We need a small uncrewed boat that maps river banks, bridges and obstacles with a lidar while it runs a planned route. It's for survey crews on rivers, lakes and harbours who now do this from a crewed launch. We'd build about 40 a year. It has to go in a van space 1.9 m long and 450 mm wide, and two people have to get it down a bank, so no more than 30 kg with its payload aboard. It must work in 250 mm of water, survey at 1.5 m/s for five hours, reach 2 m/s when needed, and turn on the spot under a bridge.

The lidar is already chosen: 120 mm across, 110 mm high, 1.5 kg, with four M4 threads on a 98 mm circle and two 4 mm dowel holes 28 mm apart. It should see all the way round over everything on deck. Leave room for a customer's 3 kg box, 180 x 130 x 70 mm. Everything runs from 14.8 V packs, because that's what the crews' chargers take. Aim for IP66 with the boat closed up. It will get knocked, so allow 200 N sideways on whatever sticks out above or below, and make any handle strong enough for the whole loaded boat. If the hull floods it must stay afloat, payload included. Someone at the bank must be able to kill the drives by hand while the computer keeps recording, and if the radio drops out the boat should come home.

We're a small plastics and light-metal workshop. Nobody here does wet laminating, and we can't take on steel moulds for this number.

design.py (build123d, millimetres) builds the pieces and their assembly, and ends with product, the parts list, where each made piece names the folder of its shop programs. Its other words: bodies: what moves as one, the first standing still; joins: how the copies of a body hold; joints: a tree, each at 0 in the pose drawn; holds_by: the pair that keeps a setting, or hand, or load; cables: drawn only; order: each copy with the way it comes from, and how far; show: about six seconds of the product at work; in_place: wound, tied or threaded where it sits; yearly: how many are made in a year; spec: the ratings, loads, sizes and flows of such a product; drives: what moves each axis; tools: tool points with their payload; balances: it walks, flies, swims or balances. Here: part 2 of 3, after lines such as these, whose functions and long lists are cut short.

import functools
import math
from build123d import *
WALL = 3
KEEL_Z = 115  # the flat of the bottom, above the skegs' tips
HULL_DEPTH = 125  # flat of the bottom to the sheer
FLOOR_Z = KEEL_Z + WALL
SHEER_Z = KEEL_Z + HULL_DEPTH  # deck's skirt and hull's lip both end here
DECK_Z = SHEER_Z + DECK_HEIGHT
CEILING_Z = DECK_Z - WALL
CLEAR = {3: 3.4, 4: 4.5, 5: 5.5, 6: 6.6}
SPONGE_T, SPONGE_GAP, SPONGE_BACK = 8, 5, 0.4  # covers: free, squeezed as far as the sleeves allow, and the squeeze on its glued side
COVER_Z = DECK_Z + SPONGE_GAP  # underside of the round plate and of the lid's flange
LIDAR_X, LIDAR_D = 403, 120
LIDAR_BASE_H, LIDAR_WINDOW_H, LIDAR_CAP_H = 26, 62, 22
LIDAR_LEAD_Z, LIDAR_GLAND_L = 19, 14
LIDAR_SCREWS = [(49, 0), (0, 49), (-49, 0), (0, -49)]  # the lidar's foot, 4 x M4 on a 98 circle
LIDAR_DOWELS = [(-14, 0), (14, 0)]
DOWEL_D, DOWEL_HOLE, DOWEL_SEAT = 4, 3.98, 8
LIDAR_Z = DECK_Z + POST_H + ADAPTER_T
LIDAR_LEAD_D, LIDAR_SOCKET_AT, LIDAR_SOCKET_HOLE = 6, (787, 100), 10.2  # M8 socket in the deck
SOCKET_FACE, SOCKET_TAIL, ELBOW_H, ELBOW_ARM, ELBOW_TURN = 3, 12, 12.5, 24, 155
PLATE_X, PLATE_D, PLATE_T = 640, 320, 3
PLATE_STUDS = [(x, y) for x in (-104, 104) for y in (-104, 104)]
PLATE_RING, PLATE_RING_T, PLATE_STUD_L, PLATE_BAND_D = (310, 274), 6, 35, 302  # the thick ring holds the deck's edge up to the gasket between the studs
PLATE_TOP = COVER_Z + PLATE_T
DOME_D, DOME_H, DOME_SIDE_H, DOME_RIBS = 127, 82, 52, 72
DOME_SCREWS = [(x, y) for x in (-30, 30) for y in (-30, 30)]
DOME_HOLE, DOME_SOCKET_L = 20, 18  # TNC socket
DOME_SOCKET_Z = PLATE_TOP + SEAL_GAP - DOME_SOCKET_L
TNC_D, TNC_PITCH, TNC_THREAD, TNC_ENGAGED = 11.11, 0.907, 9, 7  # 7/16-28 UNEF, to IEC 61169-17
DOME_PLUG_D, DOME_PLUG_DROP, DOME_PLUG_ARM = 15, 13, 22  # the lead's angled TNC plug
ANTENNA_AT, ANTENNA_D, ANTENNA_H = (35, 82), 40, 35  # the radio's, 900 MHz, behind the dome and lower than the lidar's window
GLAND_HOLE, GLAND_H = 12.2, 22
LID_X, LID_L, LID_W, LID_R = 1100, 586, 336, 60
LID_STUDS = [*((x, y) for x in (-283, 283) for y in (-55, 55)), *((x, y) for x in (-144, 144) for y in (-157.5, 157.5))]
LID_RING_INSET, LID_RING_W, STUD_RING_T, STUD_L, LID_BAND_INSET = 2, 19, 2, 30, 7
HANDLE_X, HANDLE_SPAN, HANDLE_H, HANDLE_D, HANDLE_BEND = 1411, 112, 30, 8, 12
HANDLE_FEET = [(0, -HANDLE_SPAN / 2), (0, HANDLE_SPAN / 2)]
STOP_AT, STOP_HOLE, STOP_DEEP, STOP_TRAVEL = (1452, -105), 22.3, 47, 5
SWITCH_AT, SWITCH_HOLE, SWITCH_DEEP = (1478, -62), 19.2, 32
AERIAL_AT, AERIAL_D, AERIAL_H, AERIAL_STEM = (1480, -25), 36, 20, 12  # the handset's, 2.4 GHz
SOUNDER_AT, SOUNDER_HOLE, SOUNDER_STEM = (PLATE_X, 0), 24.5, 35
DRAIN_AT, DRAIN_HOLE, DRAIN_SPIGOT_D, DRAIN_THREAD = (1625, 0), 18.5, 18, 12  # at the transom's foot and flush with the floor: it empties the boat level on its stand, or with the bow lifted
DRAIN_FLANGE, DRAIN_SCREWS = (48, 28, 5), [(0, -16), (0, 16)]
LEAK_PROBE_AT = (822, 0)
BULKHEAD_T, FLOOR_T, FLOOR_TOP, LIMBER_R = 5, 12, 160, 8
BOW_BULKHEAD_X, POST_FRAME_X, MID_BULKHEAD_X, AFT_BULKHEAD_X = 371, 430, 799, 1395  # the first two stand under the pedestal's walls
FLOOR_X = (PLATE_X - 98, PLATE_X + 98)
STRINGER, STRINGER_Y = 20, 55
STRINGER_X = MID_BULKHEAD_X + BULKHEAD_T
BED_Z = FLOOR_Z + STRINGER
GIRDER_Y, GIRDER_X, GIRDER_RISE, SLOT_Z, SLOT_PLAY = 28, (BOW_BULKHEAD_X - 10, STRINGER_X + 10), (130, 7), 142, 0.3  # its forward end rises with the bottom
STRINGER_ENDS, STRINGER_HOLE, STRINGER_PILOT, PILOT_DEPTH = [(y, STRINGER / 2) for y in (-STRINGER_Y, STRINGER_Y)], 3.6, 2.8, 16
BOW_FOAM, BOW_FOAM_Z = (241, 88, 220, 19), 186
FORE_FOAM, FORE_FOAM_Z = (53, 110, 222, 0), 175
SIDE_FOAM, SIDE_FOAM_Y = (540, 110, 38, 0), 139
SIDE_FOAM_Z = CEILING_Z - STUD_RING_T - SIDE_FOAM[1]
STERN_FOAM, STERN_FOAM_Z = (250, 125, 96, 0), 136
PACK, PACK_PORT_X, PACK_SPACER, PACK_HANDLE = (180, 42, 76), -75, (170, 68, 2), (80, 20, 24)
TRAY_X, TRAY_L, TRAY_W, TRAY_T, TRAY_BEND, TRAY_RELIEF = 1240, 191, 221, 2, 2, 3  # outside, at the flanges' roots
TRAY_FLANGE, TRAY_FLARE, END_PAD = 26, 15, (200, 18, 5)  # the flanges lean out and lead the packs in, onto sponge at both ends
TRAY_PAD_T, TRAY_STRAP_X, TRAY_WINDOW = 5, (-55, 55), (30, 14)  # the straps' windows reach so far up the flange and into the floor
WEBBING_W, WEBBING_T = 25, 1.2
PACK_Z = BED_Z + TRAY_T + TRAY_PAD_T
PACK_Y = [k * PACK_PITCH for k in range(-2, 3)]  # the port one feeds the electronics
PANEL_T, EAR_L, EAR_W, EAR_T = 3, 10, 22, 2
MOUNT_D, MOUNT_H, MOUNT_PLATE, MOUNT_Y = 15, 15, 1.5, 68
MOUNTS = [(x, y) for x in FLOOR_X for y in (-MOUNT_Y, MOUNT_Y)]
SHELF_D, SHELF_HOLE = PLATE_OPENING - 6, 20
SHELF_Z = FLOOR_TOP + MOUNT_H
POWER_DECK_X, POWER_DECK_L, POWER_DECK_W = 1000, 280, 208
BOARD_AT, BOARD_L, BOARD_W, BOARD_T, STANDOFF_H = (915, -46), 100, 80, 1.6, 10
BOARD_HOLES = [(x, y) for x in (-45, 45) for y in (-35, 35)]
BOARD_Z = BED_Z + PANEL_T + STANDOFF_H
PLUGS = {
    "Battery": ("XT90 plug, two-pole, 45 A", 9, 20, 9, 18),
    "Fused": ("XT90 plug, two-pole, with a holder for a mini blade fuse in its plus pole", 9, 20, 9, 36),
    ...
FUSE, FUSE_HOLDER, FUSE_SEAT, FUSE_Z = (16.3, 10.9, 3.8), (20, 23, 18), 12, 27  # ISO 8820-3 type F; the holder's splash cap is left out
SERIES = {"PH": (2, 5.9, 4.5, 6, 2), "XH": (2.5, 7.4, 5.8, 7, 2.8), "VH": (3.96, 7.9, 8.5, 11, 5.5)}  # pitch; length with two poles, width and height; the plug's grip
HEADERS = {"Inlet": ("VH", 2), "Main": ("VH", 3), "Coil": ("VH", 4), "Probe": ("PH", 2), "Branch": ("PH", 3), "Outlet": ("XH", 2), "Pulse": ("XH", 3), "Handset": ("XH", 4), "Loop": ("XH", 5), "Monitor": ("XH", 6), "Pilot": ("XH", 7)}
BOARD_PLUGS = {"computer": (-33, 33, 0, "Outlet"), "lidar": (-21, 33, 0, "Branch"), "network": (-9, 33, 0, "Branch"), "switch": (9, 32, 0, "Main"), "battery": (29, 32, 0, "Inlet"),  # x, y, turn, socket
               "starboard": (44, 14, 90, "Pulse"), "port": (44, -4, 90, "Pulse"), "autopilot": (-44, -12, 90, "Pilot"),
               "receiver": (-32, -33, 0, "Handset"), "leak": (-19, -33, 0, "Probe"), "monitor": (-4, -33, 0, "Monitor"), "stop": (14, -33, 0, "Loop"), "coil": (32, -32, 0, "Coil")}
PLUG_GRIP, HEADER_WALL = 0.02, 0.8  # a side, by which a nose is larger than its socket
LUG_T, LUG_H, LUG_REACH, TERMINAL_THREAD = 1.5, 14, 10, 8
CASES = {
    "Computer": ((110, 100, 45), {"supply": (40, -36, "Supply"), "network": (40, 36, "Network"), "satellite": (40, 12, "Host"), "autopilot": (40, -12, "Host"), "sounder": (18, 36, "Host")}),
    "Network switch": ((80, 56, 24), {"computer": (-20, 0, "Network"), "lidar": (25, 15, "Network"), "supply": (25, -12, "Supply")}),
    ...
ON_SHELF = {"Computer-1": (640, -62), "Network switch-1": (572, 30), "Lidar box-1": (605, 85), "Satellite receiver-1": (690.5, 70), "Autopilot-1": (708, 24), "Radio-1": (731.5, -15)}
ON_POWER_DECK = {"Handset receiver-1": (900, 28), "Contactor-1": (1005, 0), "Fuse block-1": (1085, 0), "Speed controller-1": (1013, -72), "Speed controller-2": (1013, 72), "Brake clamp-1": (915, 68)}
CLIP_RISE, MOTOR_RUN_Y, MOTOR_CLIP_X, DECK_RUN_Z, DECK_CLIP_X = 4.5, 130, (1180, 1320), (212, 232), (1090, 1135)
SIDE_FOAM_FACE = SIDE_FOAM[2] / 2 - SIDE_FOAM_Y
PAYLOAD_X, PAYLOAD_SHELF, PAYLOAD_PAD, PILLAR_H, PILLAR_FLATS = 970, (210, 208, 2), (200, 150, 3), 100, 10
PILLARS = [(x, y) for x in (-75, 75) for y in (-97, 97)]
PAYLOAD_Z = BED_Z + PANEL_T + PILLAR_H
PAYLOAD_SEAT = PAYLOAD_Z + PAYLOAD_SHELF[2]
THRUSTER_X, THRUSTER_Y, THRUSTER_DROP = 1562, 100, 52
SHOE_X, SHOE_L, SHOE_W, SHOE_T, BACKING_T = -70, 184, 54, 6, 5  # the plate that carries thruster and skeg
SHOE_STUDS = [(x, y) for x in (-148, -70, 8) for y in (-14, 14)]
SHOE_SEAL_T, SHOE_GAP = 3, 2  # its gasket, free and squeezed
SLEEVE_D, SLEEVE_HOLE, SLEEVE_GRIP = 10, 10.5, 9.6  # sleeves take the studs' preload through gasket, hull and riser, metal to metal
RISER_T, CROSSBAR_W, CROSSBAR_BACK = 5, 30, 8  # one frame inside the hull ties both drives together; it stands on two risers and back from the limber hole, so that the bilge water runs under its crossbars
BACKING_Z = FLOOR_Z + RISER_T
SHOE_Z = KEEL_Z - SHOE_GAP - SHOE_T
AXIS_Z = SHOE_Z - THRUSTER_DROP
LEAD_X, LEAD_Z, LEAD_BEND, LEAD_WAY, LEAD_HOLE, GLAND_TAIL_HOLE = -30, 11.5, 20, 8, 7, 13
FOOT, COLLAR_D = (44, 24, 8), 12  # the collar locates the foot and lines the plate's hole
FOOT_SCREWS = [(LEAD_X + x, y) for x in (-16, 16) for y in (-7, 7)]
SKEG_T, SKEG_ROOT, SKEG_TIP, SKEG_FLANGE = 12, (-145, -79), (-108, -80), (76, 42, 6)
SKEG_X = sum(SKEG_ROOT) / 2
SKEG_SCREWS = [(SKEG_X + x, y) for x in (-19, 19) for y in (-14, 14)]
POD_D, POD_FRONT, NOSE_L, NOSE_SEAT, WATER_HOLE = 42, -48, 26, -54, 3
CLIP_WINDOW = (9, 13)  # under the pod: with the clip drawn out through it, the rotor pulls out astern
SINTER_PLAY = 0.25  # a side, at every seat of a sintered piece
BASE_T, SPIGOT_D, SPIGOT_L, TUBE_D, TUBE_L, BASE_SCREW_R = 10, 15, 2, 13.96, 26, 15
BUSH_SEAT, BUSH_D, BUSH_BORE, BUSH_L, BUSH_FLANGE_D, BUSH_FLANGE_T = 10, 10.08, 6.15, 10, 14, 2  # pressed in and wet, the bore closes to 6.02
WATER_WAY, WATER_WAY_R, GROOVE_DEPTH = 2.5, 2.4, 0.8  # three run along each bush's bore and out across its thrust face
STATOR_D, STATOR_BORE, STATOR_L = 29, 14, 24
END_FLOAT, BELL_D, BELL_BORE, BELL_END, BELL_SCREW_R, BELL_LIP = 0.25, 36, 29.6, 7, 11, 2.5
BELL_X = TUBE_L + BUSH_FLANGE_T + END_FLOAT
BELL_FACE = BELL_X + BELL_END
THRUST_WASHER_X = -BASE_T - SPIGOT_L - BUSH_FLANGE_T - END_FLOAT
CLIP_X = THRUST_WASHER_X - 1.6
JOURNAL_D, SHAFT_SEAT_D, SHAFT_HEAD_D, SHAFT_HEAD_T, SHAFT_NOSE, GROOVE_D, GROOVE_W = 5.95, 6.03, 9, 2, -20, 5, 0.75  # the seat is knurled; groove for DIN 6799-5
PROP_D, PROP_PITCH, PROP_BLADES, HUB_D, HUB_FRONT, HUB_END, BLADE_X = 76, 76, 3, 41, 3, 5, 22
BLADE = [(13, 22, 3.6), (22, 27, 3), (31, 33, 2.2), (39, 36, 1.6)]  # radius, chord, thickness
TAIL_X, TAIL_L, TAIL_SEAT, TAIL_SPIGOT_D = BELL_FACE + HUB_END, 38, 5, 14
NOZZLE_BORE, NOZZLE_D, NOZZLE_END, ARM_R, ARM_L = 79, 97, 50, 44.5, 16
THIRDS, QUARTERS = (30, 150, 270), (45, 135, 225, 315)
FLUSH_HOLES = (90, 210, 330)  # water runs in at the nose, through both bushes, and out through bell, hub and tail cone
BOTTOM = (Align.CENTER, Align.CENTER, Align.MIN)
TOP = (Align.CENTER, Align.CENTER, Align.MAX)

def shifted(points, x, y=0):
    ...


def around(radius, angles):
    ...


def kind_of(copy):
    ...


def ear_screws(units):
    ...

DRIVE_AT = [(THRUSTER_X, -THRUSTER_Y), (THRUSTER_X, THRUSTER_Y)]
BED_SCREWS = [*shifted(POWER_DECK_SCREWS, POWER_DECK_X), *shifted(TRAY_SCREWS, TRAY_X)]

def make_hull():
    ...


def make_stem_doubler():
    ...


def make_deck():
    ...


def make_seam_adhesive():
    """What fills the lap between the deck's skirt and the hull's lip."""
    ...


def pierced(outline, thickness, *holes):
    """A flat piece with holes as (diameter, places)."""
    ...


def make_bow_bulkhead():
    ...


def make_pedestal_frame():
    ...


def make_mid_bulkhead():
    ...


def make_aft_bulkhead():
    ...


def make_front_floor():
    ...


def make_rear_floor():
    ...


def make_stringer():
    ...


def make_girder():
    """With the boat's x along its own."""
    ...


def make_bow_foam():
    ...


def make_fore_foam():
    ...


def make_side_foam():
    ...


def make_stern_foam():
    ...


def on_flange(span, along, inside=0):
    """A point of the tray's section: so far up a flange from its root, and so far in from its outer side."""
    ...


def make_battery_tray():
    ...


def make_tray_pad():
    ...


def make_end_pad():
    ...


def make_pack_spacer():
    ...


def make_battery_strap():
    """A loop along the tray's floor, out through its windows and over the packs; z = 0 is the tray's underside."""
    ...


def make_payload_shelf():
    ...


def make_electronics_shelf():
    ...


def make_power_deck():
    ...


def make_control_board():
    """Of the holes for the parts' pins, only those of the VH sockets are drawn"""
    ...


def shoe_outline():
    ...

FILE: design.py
def make_thruster_plate():
    plate = pierced(shoe_outline(), SHOE_T, (6, SHOE_STUDS), (COLLAR_D, [(LEAD_X, 0)]), (4, SKEG_SCREWS))
    with BuildPart() as shoe:
        add(plate)
        with Locations(*((x, y, SHOE_T) for x, y in FOOT_SCREWS)):
            CounterSinkHole(CLEAR[3] / 2, 2.24 * 3 / 2, counter_sink_angle=90)
    return shoe.part


def make_thruster_gasket():
    return pierced(shoe_outline(), SHOE_SEAL_T, (SLEEVE_GRIP, SHOE_STUDS), (LEAD_WAY, [(LEAD_X, 0)]))


def make_backing_riser():
    return pierced(shoe_outline(), RISER_T, (SLEEVE_HOLE, SHOE_STUDS), (GLAND_TAIL_HOLE, [(LEAD_X, 0)]))


def make_thruster_backing_plate():
    between = 2 * THRUSTER_Y - SHOE_W
    with BuildSketch() as frame:
        with Locations((SHOE_X, 0)):
            RectangleRounded(SHOE_L, 2 * THRUSTER_Y + SHOE_W, 8)
        with Locations((SHOE_X + CROSSBAR_BACK / 2, 0)):
            RectangleRounded(SHOE_L - 2 * CROSSBAR_W - CROSSBAR_BACK, between, 10, mode=Mode.SUBTRACT)
        with Locations((SHOE_X - SHOE_L / 2, 0)):
            RectangleRounded(2 * CROSSBAR_BACK, between, 6, mode=Mode.SUBTRACT)
    return pierced(frame.sketch, BACKING_T, (CLEAR[6], [p for _, y in DRIVE_AT for p in shifted(SHOE_STUDS, 0, y)]), (12, [(LEAD_X, y) for _, y in DRIVE_AT]))  # M12 x 1.5 for the glands


def make_skeg():
    """Hangs from the top of its flange at z = 0."""
    with BuildPart() as skeg:
        for (front, back), z in ((SKEG_ROOT, -SKEG_FLANGE[2]), (SKEG_TIP, -SHOE_Z)):
            with BuildSketch(Plane.XY.offset(z)):
                with Locations(((front + back) / 2, 0)):
                    SlotOverall(back - front, SKEG_T)
        loft(ruled=True)
        fillet(skeg.edges().group_by(Axis.Z)[0], 3)
        root = skeg.edges().group_by(Axis.Z)[-1]
        with BuildSketch():
            with Locations((SKEG_X, 0)):
                RectangleRounded(*SKEG_FLANGE[:2], 8)
            with Locations(*SKEG_SCREWS):
                Circle(CLEAR[4] / 2, mode=Mode.SUBTRACT)
        extrude(amount=-SKEG_FLANGE[2])
        fillet([edge for edge in skeg.edges() if any((edge.center() - old.center()).length < 0.01 for old in root)], 3)
    return skeg.part


def axial_holes(x0, x1, d, places):
    """Cuts holes along X at the given y, z into the part that is being built."""
    with BuildPart() as holes:
        with Locations(Plane.YZ.offset(x0)), Locations(*places):
            Cylinder(d / 2, x1 - x0, align=BOTTOM)
    add(holes.part, mode=Mode.SUBTRACT)


def make_thruster_body():
    with BuildPart() as body:
        with BuildSketch(Plane.YZ.offset(POD_FRONT)):
            Circle(POD_D / 2)
        extrude(amount=-BASE_T - POD_FRONT)
        with BuildSketch():  # strut
            with Locations((LEAD_X + 1, 0)):
                Ellipse(18, 7)
        extrude(amount=THRUSTER_DROP - 1)
        with BuildSketch(Plane.XY.offset(THRUSTER_DROP)):
            with Locations((LEAD_X, 0)):
                RectangleRounded(*FOOT[:2], 5)
        extrude(amount=-FOOT[2])
        with Locations((LEAD_X, 0, THRUSTER_DROP)):
            Cylinder(COLLAR_D / 2 - SINTER_PLAY, SHOE_T, align=BOTTOM)
        chamfer(body.edges().group_by(Axis.Z)[-1], 0.5)
        for angle in QUARTERS:  # arms to the nozzle
            with BuildSketch(Plane.XY.rotated((angle, 0, 0))):
                with Locations((-BASE_T - ARM_L / 2, 0)):
                    Ellipse(ARM_L / 2 - 0.5, 3.2)
            extrude(amount=ARM_R)
        with BuildSketch(Plane.YZ.offset(-BASE_T)):
            with Locations(*around(ARM_R, QUARTERS)):
                Circle(4)
        extrude(amount=-ARM_L)
        with BuildSketch(Plane.XZ):  # the lead's way from the stator up through the strut
            with BuildLine():
                bend = CenterArc((LEAD_X + LEAD_BEND, LEAD_Z + LEAD_BEND), LEAD_BEND + LEAD_WAY / 2, 180, 90)
                Polyline(bend @ 1, (-BASE_T, 0), (1 - BASE_T, 0), (1 - BASE_T, LEAD_Z + LEAD_WAY / 2), (-BASE_T, LEAD_Z + LEAD_WAY / 2))
                inner = CenterArc((LEAD_X + LEAD_BEND, LEAD_Z + LEAD_BEND), LEAD_BEND - LEAD_WAY / 2, 180, 90)
                Polyline(inner @ 0, ((inner @ 0).X, THRUSTER_DROP - 3), ((bend @ 0).X, THRUSTER_DROP - 3), bend @ 0)
            make_face()
            with Locations((-BASE_T, 0)):
                Rectangle(10, LEAD_Z, align=(Align.MAX, Align.MIN))
        extrude(amount=LEAD_WAY / 2, both=True, mode=Mode.SUBTRACT)
        with BuildSketch(Plane.XY):
            bore = SPIGOT_D / 2 + SINTER_PLAY
            Polygon((POD_FRONT, 0), (POD_FRONT, bore + 0.5), (POD_FRONT + 0.5, bore), (-BASE_T - 0.5, bore), (-BASE_T, bore + 0.5), (-BASE_T, 0), align=None)
        revolve(axis=Axis.X, mode=Mode.SUBTRACT)
        with Locations((-BASE_T - SPIGOT_L, 0)):
            Box(*CLIP_WINDOW, POD_D, align=(Align.MAX, Align.CENTER, Align.MAX), mode=Mode.SUBTRACT)
        axial_holes(POD_FRONT, -BASE_T, CLEAR[3], around(BASE_SCREW_R, QUARTERS))
        axial_holes(-BASE_T - ARM_L, -BASE_T, CLEAR[3], around(ARM_R, QUARTERS))
        with Locations(*((x, y, THRUSTER_DROP) for x, y in FOOT_SCREWS)):
            Hole(4 / 2, FOOT[2] - 1)
        with Locations((LEAD_X, 0, THRUSTER_DROP + SHOE_T)):
            Hole(LEAD_WAY / 2 - 0.2, SHOE_T + 4)
    return body.part


def make_nose_cone():
    with BuildPart() as cone:
        with BuildSketch():
            with Locations((POD_FRONT, 0)):
                Ellipse(NOSE_L, POD_D / 2)
                Rectangle(NOSE_L, POD_D, align=(Align.MAX, Align.MIN), mode=Mode.INTERSECT)
            r = SPIGOT_D / 2
            Polygon((POD_FRONT, 0), (POD_FRONT + 3, 0), (POD_FRONT + 3, r - 0.5), (POD_FRONT + 2.5, r), (POD_FRONT, r), align=None)
        revolve(axis=Axis.X)
        axial_holes(POD_FRONT - NOSE_L, POD_FRONT + 3, WATER_HOLE, [(0, 0)])
        axial_holes(NOSE_SEAT, POD_FRONT, CLEAR[3], around(BASE_SCREW_R, QUARTERS))
        axial_holes(POD_FRONT - NOSE_L, NOSE_SEAT, 6.2, around(BASE_SCREW_R, QUARTERS))
    return cone.part


def make_motor_base():
    front, c = -BASE_T - SPIGOT_L, 0.4
    with BuildPart() as base:
        with BuildSketch():
            Polygon((front, BUSH_SEAT / 2 + c), (front + c, BUSH_SEAT / 2), (TUBE_L - c, BUSH_SEAT / 2), (TUBE_L, BUSH_SEAT / 2 + c), (TUBE_L, TUBE_D / 2 - c), (TUBE_L - c, TUBE_D / 2), (0, TUBE_D / 2),
                    (0, POD_D / 2 - c), (-c, POD_D / 2), (-BASE_T + c, POD_D / 2), (-BASE_T, POD_D / 2 - c), (-BASE_T, SPIGOT_D / 2), (front + c, SPIGOT_D / 2), (front, SPIGOT_D / 2 - c), align=None)
        revolve(axis=Axis.X)
        axial_holes(-BASE_T, 0, 3, around(BASE_SCREW_R, QUARTERS))
        axial_holes(-BASE_T, 0, LEAD_HOLE, [(0, LEAD_Z)])
    return base.part


def make_bush():
    """Along Z, with the flange's underside at z = 0."""
    c = 0.4
    with BuildPart() as bush:
        with BuildSketch(Plane.XZ):
            Polygon((BUSH_BORE / 2, BUSH_FLANGE_T), (BUSH_BORE / 2, c - BUSH_L), (BUSH_BORE / 2 + c, -BUSH_L), (BUSH_D / 2 - c, -BUSH_L), (BUSH_D / 2, c - BUSH_L), (BUSH_D / 2, 0), (BUSH_FLANGE_D / 2, 0), (BUSH_FLANGE_D / 2, BUSH_FLANGE_T), align=None)
        revolve(axis=Axis.Z)
        with PolarLocations(WATER_WAY_R, len(THIRDS), THIRDS[0]):
            Cylinder(WATER_WAY / 2, 2 * BUSH_L, mode=Mode.SUBTRACT)
            with Locations((0, 0, BUSH_FLANGE_T)):
                Box(BUSH_FLANGE_D, WATER_WAY, GROOVE_DEPTH, align=(Align.MIN, Align.CENTER, Align.MAX), mode=Mode.SUBTRACT)
    return bush.part


def make_shaft():
    r, seat, end = JOURNAL_D / 2, SHAFT_SEAT_D / 2, BELL_FACE + SHAFT_HEAD_T
    with BuildPart() as shaft:
        with BuildSketch():
            Polygon((SHAFT_NOSE, 0), (end, 0), (end, SHAFT_HEAD_D / 2), (BELL_FACE, SHAFT_HEAD_D / 2), (BELL_FACE, seat), (BELL_X + 1, seat), (BELL_X + 0.5, r), (CLIP_X, r), (CLIP_X, GROOVE_D / 2),
                    (CLIP_X - GROOVE_W, GROOVE_D / 2), (CLIP_X - GROOVE_W, r), (SHAFT_NOSE + 0.5, r), (SHAFT_NOSE, r - 0.5), align=None)
        revolve(axis=Axis.X)
    return shaft.part


def propeller(hand):
    with BuildPart() as blade:
        for radius, chord, thickness in BLADE:
            with BuildSketch(Plane.XY.offset(radius)):
                with Locations((BLADE_X, 0)):
                    SlotOverall(chord, thickness, rotation=hand * (90 - math.degrees(math.atan(PROP_PITCH / (2 * math.pi * radius)))))
        loft()
        Cylinder(PROP_D / 2, 4 * BLADE_X, rotation=(0, 90, 0), mode=Mode.INTERSECT)
    bore, spigot = BELL_D / 2 + SINTER_PLAY, TAIL_SPIGOT_D / 2
    with BuildPart() as prop:
        with BuildSketch():
            Polygon((HUB_FRONT, 0), (TAIL_X + 2, 0), (TAIL_X + 2, spigot - 0.5), (TAIL_X + 1.5, spigot), (TAIL_X, spigot), (TAIL_X, HUB_D / 2), (HUB_FRONT, HUB_D / 2), align=None)
        revolve(axis=Axis.X)
        for k in range(PROP_BLADES):
            add(blade.part.rotate(Axis.X, 360 * k / PROP_BLADES))
        with BuildSketch():  # the seat on the bell, and room for the shaft's head
            Polygon((HUB_FRONT, 0), (BELL_FACE + SHAFT_HEAD_T + 0.3, 0), (BELL_FACE + SHAFT_HEAD_T + 0.3, SHAFT_HEAD_D / 2 + 0.3), (BELL_FACE, SHAFT_HEAD_D / 2 + 0.3), (BELL_FACE, bore), (HUB_FRONT + 0.8, bore), (HUB_FRONT, bore + 0.8), align=None)
        revolve(axis=Axis.X, mode=Mode.SUBTRACT)
        axial_holes(BELL_FACE, TAIL_X, CLEAR[3], around(BELL_SCREW_R, THIRDS))
        axial_holes(BELL_FACE, TAIL_X, WATER_HOLE, around(BELL_SCREW_R, FLUSH_HOLES))
    return prop.part


def make_port_propeller():
    return propeller(1)


def make_starboard_propeller():
    return propeller(-1)


def make_tail_cone():
    socket = TAIL_SPIGOT_D / 2 + SINTER_PLAY
    with BuildPart() as cone:
        with BuildSketch():
            with BuildLine():
                Polyline((TAIL_X + TAIL_L, 0), (TAIL_X + 2.3, 0), (TAIL_X + 2.3, socket), (TAIL_X, socket), (TAIL_X, HUB_D / 2))
                flank = TangentArc((TAIL_X, HUB_D / 2), (TAIL_X + TAIL_L - 2, 4), tangent=(1, 0))
                TangentArc((TAIL_X + TAIL_L, 0), flank @ 1, tangent=(0, 1))
            make_face()
        revolve(axis=Axis.X)
        axial_holes(TAIL_X, TAIL_X + TAIL_SEAT, CLEAR[3], around(BELL_SCREW_R, THIRDS))
        axial_holes(TAIL_X + TAIL_SEAT, TAIL_X + TAIL_L, 6.2, around(BELL_SCREW_R, THIRDS))
        axial_holes(TAIL_X, TAIL_X + TAIL_L, WATER_HOLE, around(BELL_SCREW_R, FLUSH_HOLES))
    return cone.part


def make_nozzle():
    bore, outer, lip = NOZZLE_BORE / 2, NOZZLE_D / 2, 2 - BASE_T
    with BuildPart() as nozzle:
        with BuildSketch():
            with BuildLine():
                Spline((12, bore), (-2, bore + 1.5), (lip, ARM_R + 0.5), (-2, outer - 0.5), (8, outer), (NOZZLE_END, bore + 2.8), tangents=((-1, 0), (1, -0.2)))
                Polyline((NOZZLE_END, bore + 2.8), (NOZZLE_END, bore + 1), (36, bore), (12, bore))
            make_face()
        revolve(axis=Axis.X)
        with BuildSketch(Plane.YZ.offset(-BASE_T)):
            with Locations(*around(ARM_R, QUARTERS)):
                Circle(3.2)
        extrude(amount=12)
        axial_holes(-BASE_T, 2, 2.3, around(ARM_R, QUARTERS))
    return nozzle.part


# Bought units

def make_motor_stator():
    with BuildPart() as stator:
        with BuildSketch():
            Polygon((0, STATOR_BORE / 2 + 0.5), (0.5, STATOR_BORE / 2), (STATOR_L, STATOR_BORE / 2), (STATOR_L, STATOR_D / 2 - 2), (STATOR_L - 2, STATOR_D / 2), (0, STATOR_D / 2), align=None)
        revolve(axis=Axis.X)
    return stator.part


def make_motor_bell():
    with BuildPart() as bell:
        with BuildSketch():
            Polygon((BELL_LIP, BELL_BORE / 2), (BELL_X, BELL_BORE / 2), (BELL_X, 3), (BELL_FACE - 0.5, 3), (BELL_FACE, 3.5), (BELL_FACE, BELL_D / 2 - 0.5), (BELL_FACE - 0.5, BELL_D / 2), (BELL_LIP, BELL_D / 2), align=None)
        revolve(axis=Axis.X)
        axial_holes(BELL_X, BELL_FACE, 3, around(BELL_SCREW_R, THIRDS))
        axial_holes(BELL_X, BELL_FACE, WATER_HOLE, around(BELL_SCREW_R, FLUSH_HOLES))
    return bell.part


def make_lidar_base():
    with BuildPart() as base:
        Cylinder(LIDAR_D / 2, LIDAR_BASE_H, align=BOTTOM)
        chamfer(base.edges().group_by(Axis.Z)[0], 1)
        Cylinder(8, LIDAR_BASE_H + 50, align=BOTTOM)  # spindle
        with BuildSketch(Plane.YZ.offset(LIDAR_D / 2 - 2)):
            with Locations((0, LIDAR_LEAD_Z)):
                RegularPolygon(6, 6, major_radius=False)
        extrude(amount=7)
        with Locations(Location((LIDAR_D / 2, 0, LIDAR_LEAD_Z), (0, 90, 0))):
            Cylinder(5.5, LIDAR_GLAND_L, align=BOTTOM)
        for d, depth, places in ((4, 9, LIDAR_SCREWS), (DOWEL_D + 0.05, 6, LIDAR_DOWELS)):
            with Locations(*places):
                Cylinder(d / 2, depth, align=BOTTOM, mode=Mode.SUBTRACT)
    return base.part


def make_lidar_window():
    return pierced(Circle(LIDAR_D / 2 - 0.5), LIDAR_WINDOW_H, (LIDAR_D - 7, [(0, 0)]))


def make_lidar_cap():
    with BuildPart() as cap:
        Cylinder(LIDAR_D / 2, LIDAR_CAP_H, align=BOTTOM)
        fillet(cap.edges().group_by(Axis.Z)[-1], 2.5)
        Cylinder(LIDAR_D / 2 - 3.5, LIDAR_CAP_H - 4, align=BOTTOM, mode=Mode.SUBTRACT)
    return cap.part


def make_lidar_scanner():
    """The turning head with its two lenses"""
    with BuildPart() as head:
        Cylinder(52, 72, align=BOTTOM)
        Cylinder(8.03, 49.95, align=BOTTOM, mode=Mode.SUBTRACT)
        with BuildSketch(Plane.YZ.offset(-40)):
            with Locations((-17, 33), (17, 33)):
                Circle(15)
        extrude(amount=-20, mode=Mode.SUBTRACT)
    return head.part


def make_dome():
    r, shoulder = DOME_D / 2, TNC_THREAD - DOME_SOCKET_L
    with BuildPart() as dome:
        with BuildSketch(Plane.XZ):
            with BuildLine():
                Polyline((0, DOME_H), (0, -DOME_SOCKET_L), (TNC_D / 2, -DOME_SOCKET_L), (TNC_D / 2, shoulder), (7, shoulder), (7, 0), (r, 0), (r, DOME_SIDE_H - 5), (r - 1.5, DOME_SIDE_H - 4), (r - 1.5, DOME_SIDE_H))
                Spline((r - 1.5, DOME_SIDE_H), (40, DOME_H - 9), (0, DOME_H), tangents=((-0.35, 1), (-1, 0)))
            make_face()
        revolve(axis=Axis.Z)
        with BuildSketch(Plane.XY.offset(DOME_SIDE_H - 30)):
            with PolarLocations(r, DOME_RIBS):
                Rectangle(1.8, 2.4)
        extrude(amount=23, mode=Mode.SUBTRACT)
        with Locations(*DOME_SCREWS):
            Cylinder(4 / 2, 10, align=BOTTOM, mode=Mode.SUBTRACT)
    return dome.part


def make_dome_plug():
    """z = 0 is the socket's end; the lead leaves along x. Its turning nut is drawn as one with it"""
    with BuildPart() as elbow:
        Cylinder(DOME_PLUG_D / 2, 2 * TNC_ENGAGED)
        Cylinder(TNC_D / 2, TNC_ENGAGED, align=BOTTOM, mode=Mode.SUBTRACT)
        Cylinder(5, DOME_PLUG_DROP + 5, align=TOP)
        with BuildSketch(Plane.YZ):
            with Locations((0, -DOME_PLUG_DROP)):
                Circle(3)
        extrude(amount=DOME_PLUG_ARM)
    return elbow.part


def make_radio_antenna():
    return panel_fitting(ANTENNA_D, ANTENNA_H, 12, AERIAL_STEM, 8)


def make_aerial():
    return panel_fitting(AERIAL_D, AERIAL_H, 12, AERIAL_STEM, 6)


def make_handle():
    y, top = HANDLE_SPAN / 2, HANDLE_H - HANDLE_D / 2
    with BuildPart() as handle:
        with BuildLine(Plane.YZ):
            FilletPolyline((-y, 0), (-y, top), (y, top), (y, 0), radius=HANDLE_BEND)
        with BuildSketch():
            with Locations(HANDLE_FEET[0]):
                Circle(HANDLE_D / 2)
        sweep()
        with Locations(*HANDLE_FEET):
            Cylinder(5 / 2, 12, align=BOTTOM, mode=Mode.SUBTRACT)
    return handle.part


def plug_nose(length, width, grow=0):
    """The outline of a plug's nose: round, or with one corner cut off as its key."""
    a, b, key = length / 2 + grow, width / 2 + grow, min(length, width) / 3
    with BuildSketch() as nose:
        if length == width:
            Circle(length / 2)
        else:
            Polygon((-a, -b), (a, -b), (a, b - key), (a - key, b), (-a, b), align=None)
    return nose.sketch


def plug_body(length, width, depth, grip, rim):
    nose = plug_nose(length, width, PLUG_GRIP)
    with BuildPart() as part:
        with BuildSketch():
            if length == width:
                Circle(length / 2 + rim)
            else:
                RectangleRounded(length + 2 * rim, width + 2 * rim, rim)
        extrude(amount=grip)
        extrude(nose, amount=-depth)
    return part.part


def plug(kind):
    return plug_body(*PLUGS[kind][1:], 1.5)


def make_fused_plug():
    """The fuse goes into its forward side."""
    body = plug("Fused")
    with BuildPart() as fused:
        add(body)
        with Locations((0, 0, FUSE_Z)):
            Box(*FUSE_HOLDER)
        with Locations((-FUSE_HOLDER[0] / 2, 0, FUSE_Z)):
            Box(2 * FUSE_SEAT, *(size - 2 * PLUG_GRIP for size in FUSE[1:]), mode=Mode.SUBTRACT)
    return fused.part


def make_feed_fuse():
    """Its blades end at x = 0."""
    with BuildPart() as fuse:
        Box(*FUSE, align=(Align.MAX, Align.CENTER, Align.CENTER))
    return fuse.part


def header_size(kind):
    """Length, width and height of a socket of the board, and its plug's grip."""
    series, poles = HEADERS[kind]
    pitch, length, *rest = SERIES[series]
    return length + pitch * (poles - 2), *rest


def header(kind):
    length, width, height, _ = header_size(kind)
    room = plug_nose(length - 2 * HEADER_WALL, width - 2 * HEADER_WALL)
    with BuildPart() as socket:
        Box(length, width, height, align=BOTTOM)
        extrude(room.moved(Location((0, 0, 1.5))), amount=height, mode=Mode.SUBTRACT)
    return socket.part


def board_plug(kind):
    length, width, height, grip = header_size(kind)
    return plug_body(length - 2 * HEADER_WALL, width - 2 * HEADER_WALL, height - 2, grip, HEADER_WALL)


def make_cable_lug():
    """Its ring lies round the origin, and its barrel stands upright."""
    with BuildPart() as lug:
        with BuildSketch():
            SlotCenterPoint((LUG_REACH / 2, 0), (LUG_REACH, 0), 10)
            Circle(5.3 / 2, mode=Mode.SUBTRACT)
        extrude(amount=LUG_T)
        with Locations((LUG_REACH, 0)):
            Cylinder(4, LUG_H, align=BOTTOM)
    return lug.part


def socket_rooms(ports, top):
    rooms = []
    for x, y, kind in ports:
        outline, depth = (Circle(5 / 2), TERMINAL_THREAD) if kind == "Lug" else (plug_nose(*PLUGS[kind][1:3]), PLUGS[kind][3] + 0.5)
        rooms.append(extrude(Pos(x, y, top) * outline, amount=-depth))
    return rooms

def cased(name, fins=0):
    (length, width, height), ports = CASES[name]
    sockets = socket_rooms(ports.values(), height)
    with BuildPart() as case:
        with BuildSketch():
            RectangleRounded(length + 2 * EAR_L, EAR_W, 3)
            with Locations((-(length + EAR_L) / 2, 0), ((length + EAR_L) / 2, 0)):
                Circle(CLEAR[3] / 2, mode=Mode.SUBTRACT)
        extrude(amount=EAR_T)
        with BuildSketch():
            RectangleRounded(length, width, 4)
        extrude(amount=height)
        for k in range(fins):
            with Locations((8 + 7 * k - length / 2, 0, height)):
                Box(4, width, 8, align=TOP, mode=Mode.SUBTRACT)
        add(sockets, mode=Mode.SUBTRACT)
    return case.part


def make_computer():
    return cased("Computer", fins=8)


def make_network_switch():
    return cased("Network switch")


def make_lidar_box():
    return cased("Lidar box")


def make_satellite_receiver():
    return cased("Satellite receiver")


def make_autopilot():
    return cased("Autopilot")


def make_radio():
    return cased("Radio")


def make_handset_receiver():
    return cased("Handset receiver")


def make_contactor():
    return cased("Contactor")


def make_fuse_block():
    return cased("Fuse block")


def make_speed_controller():
    return cased("Speed controller")


def make_brake_clamp():
    return cased("Brake clamp", fins=5)


def make_battery():
    """Its handle is a bow of webbing, drawn as one with the case"""
    socket = socket_rooms([(PACK_PORT_X, 0, "Battery")], PACK[2])
    length, width, rise = PACK_HANDLE
    with BuildPart() as pack:
        Box(*PACK, align=BOTTOM)
        fillet(pack.edges().filter_by(Axis.X), 3)
        add(socket, mode=Mode.SUBTRACT)
        with BuildSketch(Plane.XZ):
            with Locations((0, PACK[2])):
                Trapezoid(length, rise, 65, align=(Align.CENTER, Align.MIN))
                Trapezoid(length - 3 * WEBBING_T, rise - 1.5 * WEBBING_T, 65, align=(Align.CENTER, Align.MIN), mode=Mode.SUBTRACT)
        extrude(amount=width / 2, both=True)
    return pack.part


def panel_fitting(head_d, head_h, stem_d, stem_l, edge):
    """Its head lies on the panel at z = 0 and its threaded stem points to -z."""
    with BuildPart() as fitting:
        Cylinder(head_d / 2, head_h, align=BOTTOM)
        fillet(fitting.edges().group_by(Axis.Z)[-1], edge)
        Cylinder(stem_d / 2, stem_l, align=TOP)
    return fitting.part


def make_echo_sounder():
    return panel_fitting(56, 10, 24, SOUNDER_STEM, 7)


def make_drain_flange():
    """Lies on the hull at z = 0; its spigot ends flush with the floor."""
    length, width, thickness = DRAIN_FLANGE
    with BuildPart() as flange:
        with BuildSketch():
            SlotOverall(length, width, rotation=90)
        extrude(amount=thickness)
        fillet(flange.edges().group_by(Axis.Z)[-1], 2)
        Cylinder(DRAIN_SPIGOT_D / 2, WALL, align=TOP)
        chamfer(flange.edges().group_by(Axis.Z)[0], 0.5)
        Hole(DRAIN_THREAD / 2)
        with Locations(*((x, y, thickness) for x, y in DRAIN_SCREWS)):
            CounterSinkHole(CLEAR[4] / 2, 2.24 * 4 / 2, counter_sink_angle=90)
    return flange.part


def make_drain_plug():
    """The O-ring under its head is drawn as one with it"""
    blank = panel_fitting(18, 5, DRAIN_THREAD, DRAIN_FLANGE[2] + WALL, 2)
    with BuildPart() as drain_plug:
        add(blank)
        with BuildSketch(Plane.XY.offset(5)):
            RegularPolygon(6 / 2, 6, major_radius=False)
        extrude(amount=-5, mode=Mode.SUBTRACT)
    return drain_plug.part


def make_vent():
    return panel_fitting(17, 6, 12, 10, 2)


def make_main_switch():
    return panel_fitting(22, 3, 19, SWITCH_DEEP, 1)


def make_stop_button_body():
    collar = panel_fitting(29.5, 11, 22, 13, 1.2)
    with BuildPart() as body:
        add(collar)
        Cylinder(9, STOP_DEEP, align=TOP)  # contact block
        with Locations((0, 0, 11)):
            Hole(9.05, STOP_TRAVEL + 4)
    return body.part


def make_stop_button_head():
    with BuildPart() as head:
        with Locations((0, 0, 20)):
            Cylinder(20, 19, align=BOTTOM)
        fillet(head.edges().group_by(Axis.Z)[-1], 9)
        with Locations((0, 0, 7)):
            Cylinder(9, 13, align=BOTTOM)
    return head.part


def make_leak_probe():
    with BuildPart() as probe:
        Box(16, 30, 8, align=BOTTOM)
    return probe.part


def make_gland():
    with BuildPart() as gland:
        with BuildSketch():
            RegularPolygon(15 / 2, 6, major_radius=False)
        extrude(amount=3.5)
        with BuildSketch(Plane.XZ):
            Polygon((0, -8), (6, -8), (6, 5.5), (8.35, 5.5), (8.35, 16), (6, GLAND_H), (0, GLAND_H), align=None)
        revolve(axis=Axis.Z)
        Hole(6.5 / 2)
    return gland.part


def make_shelf_grommet():
    r, bore = SHELF_HOLE / 2, SHELF_HOLE / 2 - 2
    with BuildPart() as grommet:
        with BuildSketch(Plane.XZ):
            Polygon((bore, -PANEL_T - 1.5), (r - 0.2, -PANEL_T - 1.5), (r + 0.8, -PANEL_T), (r, -PANEL_T), (r, 0), (r + 2.5, 0), (r + 2, 2), (bore, 2), align=None)
        revolve(axis=Axis.Z)
    return grommet.part


def make_lidar_socket():
    shell = panel_fitting(13, SOCKET_FACE, 10, SOCKET_TAIL, 0.5)
    with BuildPart() as socket:
        add(shell)
        with Locations((0, 0, SOCKET_FACE)):
            Hole(8 / 2, 7)
    return socket.part


def make_lidar_plug():
    """z = 0 is the socket's face; the lead leaves along x."""
    with BuildPart() as elbow:
        Cylinder(8 / 2, 6, align=TOP)
        Cylinder(5.5, ELBOW_H + 7, align=BOTTOM)
        fillet(elbow.edges().group_by(Axis.Z)[-1], 2)
        with BuildSketch(Plane.YZ):
            with Locations((0, ELBOW_H)):
                Circle(4.5)
        extrude(amount=ELBOW_ARM)
    return elbow.part


def make_cable_clip():
    with BuildPart() as clip:
        Box(16, 16, 1.2, align=BOTTOM)
        with BuildSketch(Plane.YZ):
            with Locations((0, CLIP_RISE)):
                Circle(4.2)
                Circle(3.2, mode=Mode.SUBTRACT)
        extrude(amount=4, both=True)
    return clip.part


def make_mount_plate():
    with BuildPart() as plate:
        Cylinder(MOUNT_D / 2 - 0.3, MOUNT_PLATE, align=BOTTOM)
        Cylinder(4 / 2, 10, align=TOP)
    return plate.part


def make_mount_rubber():
    with BuildPart() as rubber:
        with Locations((0, 0, MOUNT_PLATE)):
            Cylinder(MOUNT_D / 2, MOUNT_H - 2 * MOUNT_PLATE, align=BOTTOM)
    return rubber.part


# Standard fasteners

def screw(head, d, length):
    """head: cap (ISO 4762), button (ISO 7380), countersunk (ISO 10642) or pan (tapping screw)."""
    r = d / 2
    profile, top, key = {
        "cap": ([(r, 0), (0.75 * d + 0.5, 0), (0.75 * d + 0.5, 0.9 * d), (0.65 * d + 0.5, d)], d, 0.8 * d),
        "button": ([(r, 0), (0.95 * d, 0), (0.95 * d, 0.1 * d), (0.75 * d, 0.36 * d), (0.42 * d, 0.55 * d)], 0.55 * d, 0.62 * d),
        "countersunk": ([(r, -0.62 * d), (1.12 * d, 0)], 0, 0.62 * d),
        "pan": ([(r, 0), (0.95 * d, 0), (0.95 * d, 0.48 * d), (0.62 * d, 0.83 * d)], 0.83 * d, 0.6 * d),
    }[head]
    tip = [(0.3, -length), (r, 0.8 * d - length)] if head == "pan" else [(0.38 * d, -length), (r, 0.12 * d - length)]
    with BuildPart() as part:
        with BuildSketch(Plane.XZ):
            Polygon((0, -length), *tip, *profile, (0, top), align=None)
        revolve(axis=Axis.Z)
        with BuildSketch(Plane.XY.offset(top)):
            RegularPolygon(key / 2, 6, major_radius=False)
        extrude(amount=-0.4 * d, mode=Mode.SUBTRACT)
    return part.part


def nut(d, flats, height):
    with BuildPart() as part:
        with BuildSketch():
            RegularPolygon(flats / 2, 6, major_radius=False)
            Circle(d / 2, mode=Mode.SUBTRACT)
        extrude(amount=height)
    return part.part


def sleeve(bore, d, height, align=BOTTOM):
    with BuildPart() as part:
        Cylinder(d / 2, height, align=align)
        Hole(bore / 2)
    return part.part


def pin(d, length):
    with BuildPart() as part:
        Cylinder(d / 2, length, align=BOTTOM)
        chamfer(part.edges().group_by(Axis.Z)[-1], 0.12 * d)
    return part.part


def make_standoff():
    with BuildPart() as standoff:
        with BuildSketch():
            RegularPolygon(5.5 / 2, 6, major_radius=False)
        extrude(amount=STANDOFF_H)
        Cylinder(3 / 2, 6, align=TOP)
        with Locations((0, 0, STANDOFF_H)):
            Hole(3 / 2, 6)
    return standoff.part


def make_pillar():
    with BuildPart() as pillar:
        with BuildSketch():
            RegularPolygon(PILLAR_FLATS / 2, 6, major_radius=False)
        extrude(amount=PILLAR_H)
        with Locations((0, 0, 0), (0, 0, PILLAR_H)):
            Cylinder(4 / 2, 2 * 12, mode=Mode.SUBTRACT)
    return pillar.part


def make_shaft_clip():
    with BuildPart() as clip:
        with BuildSketch():
            Circle(11 / 2)
            Circle(GROOVE_D / 2, mode=Mode.SUBTRACT)
            Rectangle(11, 4.2, align=(Align.MIN, Align.CENTER), mode=Mode.SUBTRACT)
        extrude(amount=0.7)
    return clip.part


# Wiring

def unit_top(copy):
    x, y = {**ON_SHELF, **ON_POWER_DECK}[copy]
    return x, y, (SHELF_Z if copy in ON_SHELF else BED_Z) + PANEL_T + CASES[kind_of(copy)][0][2]


SOCKETS = {(copy, port): (unit_top(copy)[0] + u, unit_top(copy)[1] + v, unit_top(copy)[2], kind) for copy in (*ON_SHELF, *ON_POWER_DECK) for port, (u, v, kind) in CASES[kind_of(copy)][1].items()}
SOCKETS |= {(f"Battery-{k + 1}", "out"): (TRAY_X + PACK_PORT_X, y, PACK_Z + PACK[2], "Battery" if k else "Fused") for k, y in enumerate(PACK_Y)}
PLUGGED = {kind: [key for key, socket in SOCKETS.items() if socket[3] == kind] for kind in (*PLUGS, "Lug")}
ON_BOARD = {kind: [name for name, socket in BOARD_PLUGS.items() if socket[3] == kind] for kind in HEADERS}
LUG_WAY = {"Contactor-1": 1, "Fuse block-1": -1}  # their barrels face each other


def at_plug(copy, port):
    x, y, z, kind = SOCKETS[copy, port]
    return (x + LUG_WAY[copy] * LUG_REACH, y, z + LUG_H) if kind == "Lug" else (x, y, z + PLUGS[kind][4])


def at_board(name):
    x, y, _, kind = BOARD_PLUGS[name]
    return BOARD_AT[0] + x, BOARD_AT[1] + y, BOARD_Z + BOARD_T + sum(header_size(kind)[2:])


def lead(d, colour, *corners, bend=3.7):
    """A cable along straight runs between its corners, each rounded to so many diameters."""
    points = [Vector(c) for c in corners]
    ways = [(b - a).normalized() for a, b in zip(points, points[1:])]
    through = [(points[0], ways[0])]
    for corner, u, v in zip(points[1:], ways, ways[1:]):
        back = bend * d * math.tan(math.radians(u.get_angle(v)) / 2)
        through += [(corner - u * back, u), (corner + v * back, v)]
    through.append((points[-1], ways[-1]))
    through = [step for k, step in enumerate(through) if k == 0 or (step[0] - through[k - 1][0]).length > 0.01]
    return {"d": d, "finish": f"{colour} rubber", "through": [["hull", [round(c, 2) for c in p], [round(c, 3) for c in way]] for p, way in through]}


def span(d, colour, start, end, z, *via):
    """A lead that leaves both its ends upright and runs level at z between them; from a point on its way that has a height."""
    corners = [start, (*start[:2], z)]
    for point in (*via, end[:2]):
        corners.append((*point, corners[-1][2])[:3])
    return lead(d, colour, *corners, end)


def twin(d, start, end, z, *via):
    """Plus and minus side by side."""
    def aside(side, points):
        return [(x, y + side * (d / 2 + 1), *height) for x, y, *height in points]
    return [span(d, colour, *aside(side, (start, end)), z, *aside(side, via)) for side, colour in ((-1, "red"), (1, "black"))]


def motor_lead(copy, side):
    x, y, z = at_plug(copy, "motor")
    strut, run = (THRUSTER_X + LEAD_X, side * THRUSTER_Y), SIDE_FOAM_Z - CLIP_RISE
    return lead(6, "black", (x, y, z), (x, y, z + 26), (x + 45, side * 92, z + 26), (x + 75, side * 108, run), (x + 105, side * MOTOR_RUN_Y, run), (AFT_BULKHEAD_X - 50, side * MOTOR_RUN_Y, run),
                (AFT_BULKHEAD_X + 30, strut[1], run), (*strut, run), (*strut, AXIS_Z + LEAD_Z), (THRUSTER_X, strut[1], AXIS_Z + LEAD_Z), bend=LEAD_BEND / 6)


def afterdeck_lead(colour, start, name, z):
    """Along the port foam, clear of the batteries' way out."""
    return span(4, colour, start, at_board(name), z, *((x, SIDE_FOAM_FACE + CLIP_RISE) for x in (1370, 1020)))


def aerial_lead():
    """Over the stern foam, and forward along the starboard block."""
    y, z = -SIDE_FOAM_FACE - CLIP_RISE, DECK_RUN_Z[1]
    return span(3, "black", (*AERIAL_AT, DECK_Z - AERIAL_STEM), at_plug("Handset receiver-1", "aerial"), 274, (1440, 60), (1415, 100, z), (1370, y), (1020, y))


def lidar_lead():
    start, high = LIDAR_X + LIDAR_D / 2 + LIDAR_GLAND_L, LIDAR_Z + LIDAR_LEAD_Z
    near, end = ((*shifted(around(reach, [ELBOW_TURN]), *LIDAR_SOCKET_AT)[0], DECK_Z + SOCKET_FACE + ELBOW_H) for reach in (58, ELBOW_ARM))
    return lead(LIDAR_LEAD_D, "black", (start, 0, high), (start + 23, 0, high), (start + 34, 26, 338), (590, 70, 325), (670, 112, 317), near, end, bend=3.5)


def dome_lead():
    """It leaves its plug to port and runs in a loop, so that the plate lifts off before it is unscrewed."""
    port = at_plug("Satellite receiver-1", "antenna")
    loop = (PLATE_X, -DOME_PLUG_ARM), (PLATE_X, -50), (590, -50), (590, 50), port[:2]
    return lead(4, "black", *((*p, DOME_SOCKET_Z - DOME_PLUG_DROP) for p in loop), port)


def antenna_lead():
    """Under the plate it runs in a loop, so that the plate lifts off before it is unplugged."""
    stem, port = shifted([ANTENNA_AT], PLATE_X)[0], at_plug("Radio-1", "antenna")
    under = ((*p, 286) for p in (stem, (570, stem[1]), (570, -70), (port[0], -70), port[:2]))
    return lead(3, "black", (*stem, PLATE_TOP - AERIAL_STEM), *under, port)


AFT, FORWARD, OVER = (0, 90, 0), (0, -90, 0), (180, 0, 0)  # where a piece's own z points
FRAME = (90, 90, 0)
DRIVES = [Location((x, y, AXIS_Z)) for x, y in DRIVE_AT]


def places(points, z, turn=(0, 0, 0)):
    return [Location((x, y, z), turn) for x, y in points]


def on_drives(points, z, turn=(0, 0, 0)):
    return [place for at in DRIVE_AT for place in places(shifted(points, *at), z, turn)]


def on_axis(x, points, turn):
    return [drive * Location((x, y, z), turn) for drive in DRIVES for y, z in points]


def laid(piece, where):
    return [place * piece for place in where]


def plugs(kind):
    return laid(plug(kind), [Location(SOCKETS[key][:3]) for key in PLUGGED[kind]])


def on_board(kind, z=0):
    return [Location((BOARD_AT[0] + x, BOARD_AT[1] + y, BOARD_Z + BOARD_T + z), (0, 0, turn)) for x, y, turn, _ in map(BOARD_PLUGS.get, ON_BOARD[kind])]


def headers(kind):
    return laid(header(kind), on_board(kind))


def board_plugs(kind):
    return laid(board_plug(kind), on_board(kind, header_size(kind)[2]))


if __name__ == "__main__":
    centre = [(0, 0)]
    shelf_top, deck_top = SHELF_Z + PANEL_T, BED_Z + PANEL_T
    lid_place = Location((LID_X, 0, COVER_Z))
    sponge_z = COVER_Z + SPONGE_BACK - SPONGE_T
    ring_z, plate_ring_z, backing_top = CEILING_Z - STUD_RING_T, CEILING_Z - PLATE_RING_T, BACKING_Z + BACKING_T
    plate_studs, lid_studs, pillars, handle_feet = shifted(PLATE_STUDS, PLATE_X), shifted(LID_STUDS, LID_X), shifted(PILLARS, PAYLOAD_X), shifted(HANDLE_FEET, HANDLE_X)
    drain_screws, drain_face, feed = shifted(DRAIN_SCREWS, *DRAIN_AT), KEEL_Z - DRAIN_FLANGE[2], Location(SOCKETS["Battery-1", "out"][:3])
    pad_x, pad_z = on_flange(TRAY_L, TRAY_FLANGE - END_PAD[1] / 2, TRAY_T)
    assembly = Compound(children=[
        Location((0, 0, KEEL_Z + HULL_DEPTH)) * make_hull(),  # Hull-1
        Location((0, 0, SHEER_Z)) * make_deck(),  # Deck-1
        Location((0, 0, SHEER_Z)) * make_seam_adhesive(),  # Seam adhesive-1
        Location((0, 0, SHEER_Z)) * make_stem_doubler(),  # Stem doubler-1
        Location((BOW_BULKHEAD_X, 0, FLOOR_Z), FRAME) * make_bow_bulkhead(),  # Bow bulkhead-1
        Location((POST_FRAME_X, 0, FLOOR_Z), FRAME) * make_pedestal_frame(),  # Pedestal frame-1
        Location((MID_BULKHEAD_X, 0, FLOOR_Z), FRAME) * make_mid_bulkhead(),  # Mid bulkhead-1
        Location((AFT_BULKHEAD_X, 0, FLOOR_Z), FRAME) * make_aft_bulkhead(),  # Aft bulkhead-1
        Location((FLOOR_X[0] - FLOOR_T / 2, 0, FLOOR_Z), FRAME) * make_front_floor(),  # Front floor-1
        Location((FLOOR_X[1] - FLOOR_T / 2, 0, FLOOR_Z), FRAME) * make_rear_floor(),  # Rear floor-1
        *laid(make_stringer(), places([(STRINGER_X, -STRINGER_Y), (STRINGER_X, STRINGER_Y)], FLOOR_Z)),  # Stringer
        *laid(screw("pan", 3.5, 19), [Location((x, y, FLOOR_Z + z), turn) for x, turn in ((MID_BULKHEAD_X, FORWARD), (AFT_BULKHEAD_X + BULKHEAD_T, AFT)) for y, z in STRINGER_ENDS]),  # Stringer screw
        *laid(make_girder(), places([(0, side * GIRDER_Y + BULKHEAD_T / 2) for side in (-1, 1)], FLOOR_Z, (90, 0, 0))),  # Girder
        *laid(sleeve(4, 5, 8, TOP), [*places(BED_SCREWS, BED_Z), *places(MOUNTS, FLOOR_TOP)]),  # Frame insert
        Location((BOW_BULKHEAD_X - BOW_FOAM[0], 0, BOW_FOAM_Z)) * make_bow_foam(),  # Bow foam-1
        *laid(make_fore_foam(), places([(x + BULKHEAD_T, 0) for x in (BOW_BULKHEAD_X, POST_FRAME_X)], FORE_FOAM_Z)),  # Fore foam
        *laid(make_side_foam(), places([(STRINGER_X, -SIDE_FOAM_Y), (STRINGER_X, SIDE_FOAM_Y)], SIDE_FOAM_Z)),  # Side foam
        *laid(make_cable_clip(), [*places([(x, side * MOTOR_RUN_Y) for x in MOTOR_CLIP_X for side in (-1, 1)], SIDE_FOAM_Z, OVER), *(Location((x, SIDE_FOAM_FACE, z), (-90, 0, 0)) for x in DECK_CLIP_X for z in DECK_RUN_Z), *places([(x, -SIDE_FOAM_FACE) for x in DECK_CLIP_X], DECK_RUN_Z[1], (90, 0, 0))]),  # Cable clip
        Location((AFT_BULKHEAD_X + BULKHEAD_T, 0, STERN_FOAM_Z)) * make_stern_foam(),  # Stern foam-1
        Location((*SOUNDER_AT, KEEL_Z), OVER) * make_echo_sounder(),  # Echo sounder-1
        Location((*SOUNDER_AT, FLOOR_Z)) * nut(24, 36, 8),  # Sounder nut-1
        Location((*DRAIN_AT, KEEL_Z), OVER) * make_drain_flange(),  # Drain flange-1
        Location((*DRAIN_AT, drain_face), OVER) * make_drain_plug(),  # Drain plug-1
        *laid(screw("countersunk", 4, 16), places(drain_screws, drain_face, OVER)),  # Drain screw
        *laid(sleeve(4.3, 12, 1), places(drain_screws, FLOOR_Z)),  # Drain washer
        *laid(nut(4, 7, 5), places(drain_screws, FLOOR_Z + 1)),  # Drain nut
        Location((*LEAK_PROBE_AT, FLOOR_Z)) * make_leak_probe(),  # Leak probe-1

        *laid(make_thruster_body(), DRIVES),  # Thruster body
        *laid(make_nose_cone(), DRIVES),  # Nose cone
        *laid(make_motor_base(), DRIVES),  # Motor base
        *laid(make_bush(), on_axis(-BASE_T - SPIGOT_L, centre, FORWARD) + on_axis(TUBE_L, centre, AFT)),  # Bush
        *laid(make_motor_stator(), DRIVES),  # Motor stator
        *laid(make_motor_bell(), DRIVES),  # Motor bell
        *laid(make_shaft(), DRIVES),  # Shaft
        *laid(sleeve(6.4, 12, 1.6), on_axis(THRUST_WASHER_X, centre, FORWARD)),  # Thrust washer
        *laid(make_shaft_clip(), on_axis(CLIP_X - 0.02, centre, FORWARD)),  # Shaft clip
        DRIVES[0] * make_port_propeller(),  # Port propeller-1
        DRIVES[1] * make_starboard_propeller(),  # Starboard propeller-1
        *laid(make_tail_cone(), DRIVES),  # Tail cone
        *laid(make_nozzle(), DRIVES),  # Nozzle
        *laid(screw("cap", 3, 50), on_axis(NOSE_SEAT, around(BASE_SCREW_R, QUARTERS), FORWARD)),  # Pod screw
        *laid(screw("cap", 3, 16), on_axis(TAIL_X + TAIL_SEAT, around(BELL_SCREW_R, THIRDS), AFT)),  # Propeller screw
        *laid(screw("pan", 2.9, 25), on_axis(-BASE_T - ARM_L, around(ARM_R, QUARTERS), FORWARD)),  # Nozzle screw
        *laid(sleeve(3, 4, 6, TOP), on_drives(FOOT_SCREWS, SHOE_Z)),  # Foot insert
        *laid(screw("countersunk", 3, 12), on_drives(FOOT_SCREWS, SHOE_Z + SHOE_T)),  # Foot screw
        *laid(make_skeg(), on_drives(centre, SHOE_Z)),  # Skeg
        *laid(screw("button", 4, 12), on_drives(SKEG_SCREWS, SHOE_Z - SKEG_FLANGE[2], OVER)),  # Skeg screw
        *laid(make_thruster_plate(), on_drives(centre, SHOE_Z)),  # Thruster plate
        *laid(pin(6, 30), on_drives(SHOE_STUDS, SHOE_Z)),  # Thruster stud
        *laid(make_thruster_gasket(), on_drives(centre, SHOE_Z + SHOE_T)),  # Thruster gasket
        *laid(sleeve(6.4, SLEEVE_D, SHOE_GAP + WALL + RISER_T), on_drives(SHOE_STUDS, SHOE_Z + SHOE_T)),  # Hull sleeve
        *laid(make_backing_riser(), on_drives(centre, FLOOR_Z)),  # Backing riser
        Location((THRUSTER_X, 0, BACKING_Z)) * make_thruster_backing_plate(),  # Thruster backing plate-1
        *laid(nut(6, 10, 7), on_drives(SHOE_STUDS, backing_top)),  # Thruster nut
        *laid(make_gland(), on_drives([(LEAD_X, 0)], backing_top)),  # Gland

        Location((TRAY_X, 0, BED_Z)) * make_battery_tray(),  # Battery tray-1
        Location((TRAY_X, 0, BED_Z + TRAY_T)) * make_tray_pad(),  # Tray pad-1
        *laid(make_end_pad(), [Location((TRAY_X, 0, BED_Z), (0, 0, turn)) * Location((0, pad_x, pad_z), (90 - TRAY_FLARE, 0, 0)) for turn in (90, -90)]),  # End pad
        *laid(make_battery(), places([(TRAY_X, y) for y in PACK_Y], PACK_Z)),  # Battery
        *laid(make_pack_spacer(), places([(TRAY_X, y + PACK[1] / 2) for y in PACK_Y[:-1]], PACK_Z + PACK[2] / 2, (-90, 0, 0))),  # Pack spacer
        *laid(make_battery_strap(), places([(TRAY_X + x, 0) for x in TRAY_STRAP_X], BED_Z)),  # Battery strap
        Location((POWER_DECK_X, 0, BED_Z)) * make_power_deck(),  # Power deck-1
        *laid(screw("button", 4, 10), [*places(BED_SCREWS[:4], deck_top), *places(BED_SCREWS[4:], BED_Z + TRAY_T)]),  # Bed screw
        *laid(make_standoff(), places(shifted(BOARD_HOLES, *BOARD_AT), deck_top)),  # Standoff
        Location((*BOARD_AT, BOARD_Z)) * make_control_board(),  # Control board-1
        *headers("Inlet"),  # Inlet header
        *headers("Main"),  # Main header
        *headers("Coil"),  # Coil header
        *headers("Probe"),  # Probe header
        *headers("Branch"),  # Branch header
        *headers("Outlet"),  # Outlet header
        *headers("Pulse"),  # Pulse header
        *headers("Handset"),  # Handset header
        *headers("Loop"),  # Loop header
        *headers("Monitor"),  # Monitor header
        *headers("Pilot"),  # Pilot header
        Location((*ON_POWER_DECK["Handset receiver-1"], deck_top)) * make_handset_receiver(),  # Handset receiver-1
        Location((*ON_POWER_DECK["Contactor-1"], deck_top)) * make_contactor(),  # Contactor-1
        Location((*ON_POWER_DECK["Fuse block-1"], deck_top)) * make_fuse_block(),  # Fuse block-1
        *laid(make_speed_controller(), places([ON_POWER_DECK[f"Speed controller-{k}"] for k in (1, 2)], deck_top)),  # Speed controller
        Location((*ON_POWER_DECK["Brake clamp-1"], deck_top)) * make_brake_clamp(),  # Brake clamp-1
        *laid(make_mount_plate(), [*places(MOUNTS, FLOOR_TOP), *places(MOUNTS, SHELF_Z, OVER)]),  # Mount plate
        *laid(make_mount_rubber(), places(MOUNTS, FLOOR_TOP)),  # Mount rubber
        Location((PLATE_X, 0, SHELF_Z)) * make_electronics_shelf(),  # Electronics shelf-1
        Location((*SOUNDER_AT, shelf_top)) * make_shelf_grommet(),  # Shelf grommet-1
        *laid(nut(4, 7, 5), places(MOUNTS, shelf_top)),  # Shelf nut
        Location((*ON_SHELF["Computer-1"], shelf_top)) * make_computer(),  # Computer-1
        Location((*ON_SHELF["Network switch-1"], shelf_top)) * make_network_switch(),  # Network switch-1
        Location((*ON_SHELF["Lidar box-1"], shelf_top)) * make_lidar_box(),  # Lidar box-1
        Location((*ON_SHELF["Satellite receiver-1"], shelf_top)) * make_satellite_receiver(),  # Satellite receiver-1
        Location((*ON_SHELF["Autopilot-1"], shelf_top)) * make_autopilot(),  # Autopilot-1
        Location((*ON_SHELF["Radio-1"], shelf_top)) * make_radio(),  # Radio-1
        *laid(screw("button", 3, 6), [*places(ear_screws(ON_SHELF), shelf_top + EAR_T), *places(ear_screws(ON_POWER_DECK), deck_top + EAR_T), *places(shifted(BOARD_HOLES, *BOARD_AT), BOARD_Z + BOARD_T)]),  # Unit screw
        *plugs("Battery"),  # Battery plug
        feed * make_fused_plug(),  # Fused plug-1
        feed * Location((FUSE_SEAT - FUSE_HOLDER[0] / 2, 0, FUSE_Z)) * make_feed_fuse(),  # Feed fuse-1
        *plugs("Power"),  # Power plug
        *plugs("Motor"),  # Motor plug
        *plugs("Supply"),  # Supply plug
        *plugs("Signal"),  # Signal plug
        *plugs("Network"),  # Network plug
        *plugs("Host"),  # Host plug
        *plugs("Device"),  # Device plug
        *plugs("Antenna"),  # Antenna plug
        *plugs("Aerial"),  # Aerial plug
        *plugs("Sensor"),  # Sensor plug
        *board_plugs("Inlet"),  # Inlet plug
        *board_plugs("Main"),  # Main plug
        *board_plugs("Coil"),  # Coil plug
        *board_plugs("Probe"),  # Probe plug
        *board_plugs("Branch"),  # Branch plug
        *board_plugs("Outlet"),  # Outlet plug
        *board_plugs("Pulse"),  # Pulse plug
        *board_plugs("Handset"),  # Handset plug
        *board_plugs("Loop"),  # Loop plug
        *board_plugs("Monitor"),  # Monitor plug
        *board_plugs("Pilot"),  # Pilot plug
        *laid(make_cable_lug(), [Location(SOCKETS[key][:3], (0, 0, 90 - 90 * LUG_WAY[key[0]])) for key in PLUGGED["Lug"]]),  # Cable lug
        *laid(screw("button", 5, 8), [Location((x, y, z + LUG_T)) for x, y, z, _ in map(SOCKETS.get, PLUGGED["Lug"])]),  # Terminal screw

        *laid(make_pillar(), places(pillars, deck_top)),  # Pillar
        Location((PAYLOAD_X, 0, PAYLOAD_Z)) * make_payload_shelf(),  # Payload shelf-1
        *laid(screw("button", 4, 10), [*places(pillars, BED_Z, OVER), *places(pillars, PAYLOAD_SEAT)]),  # Pillar screw
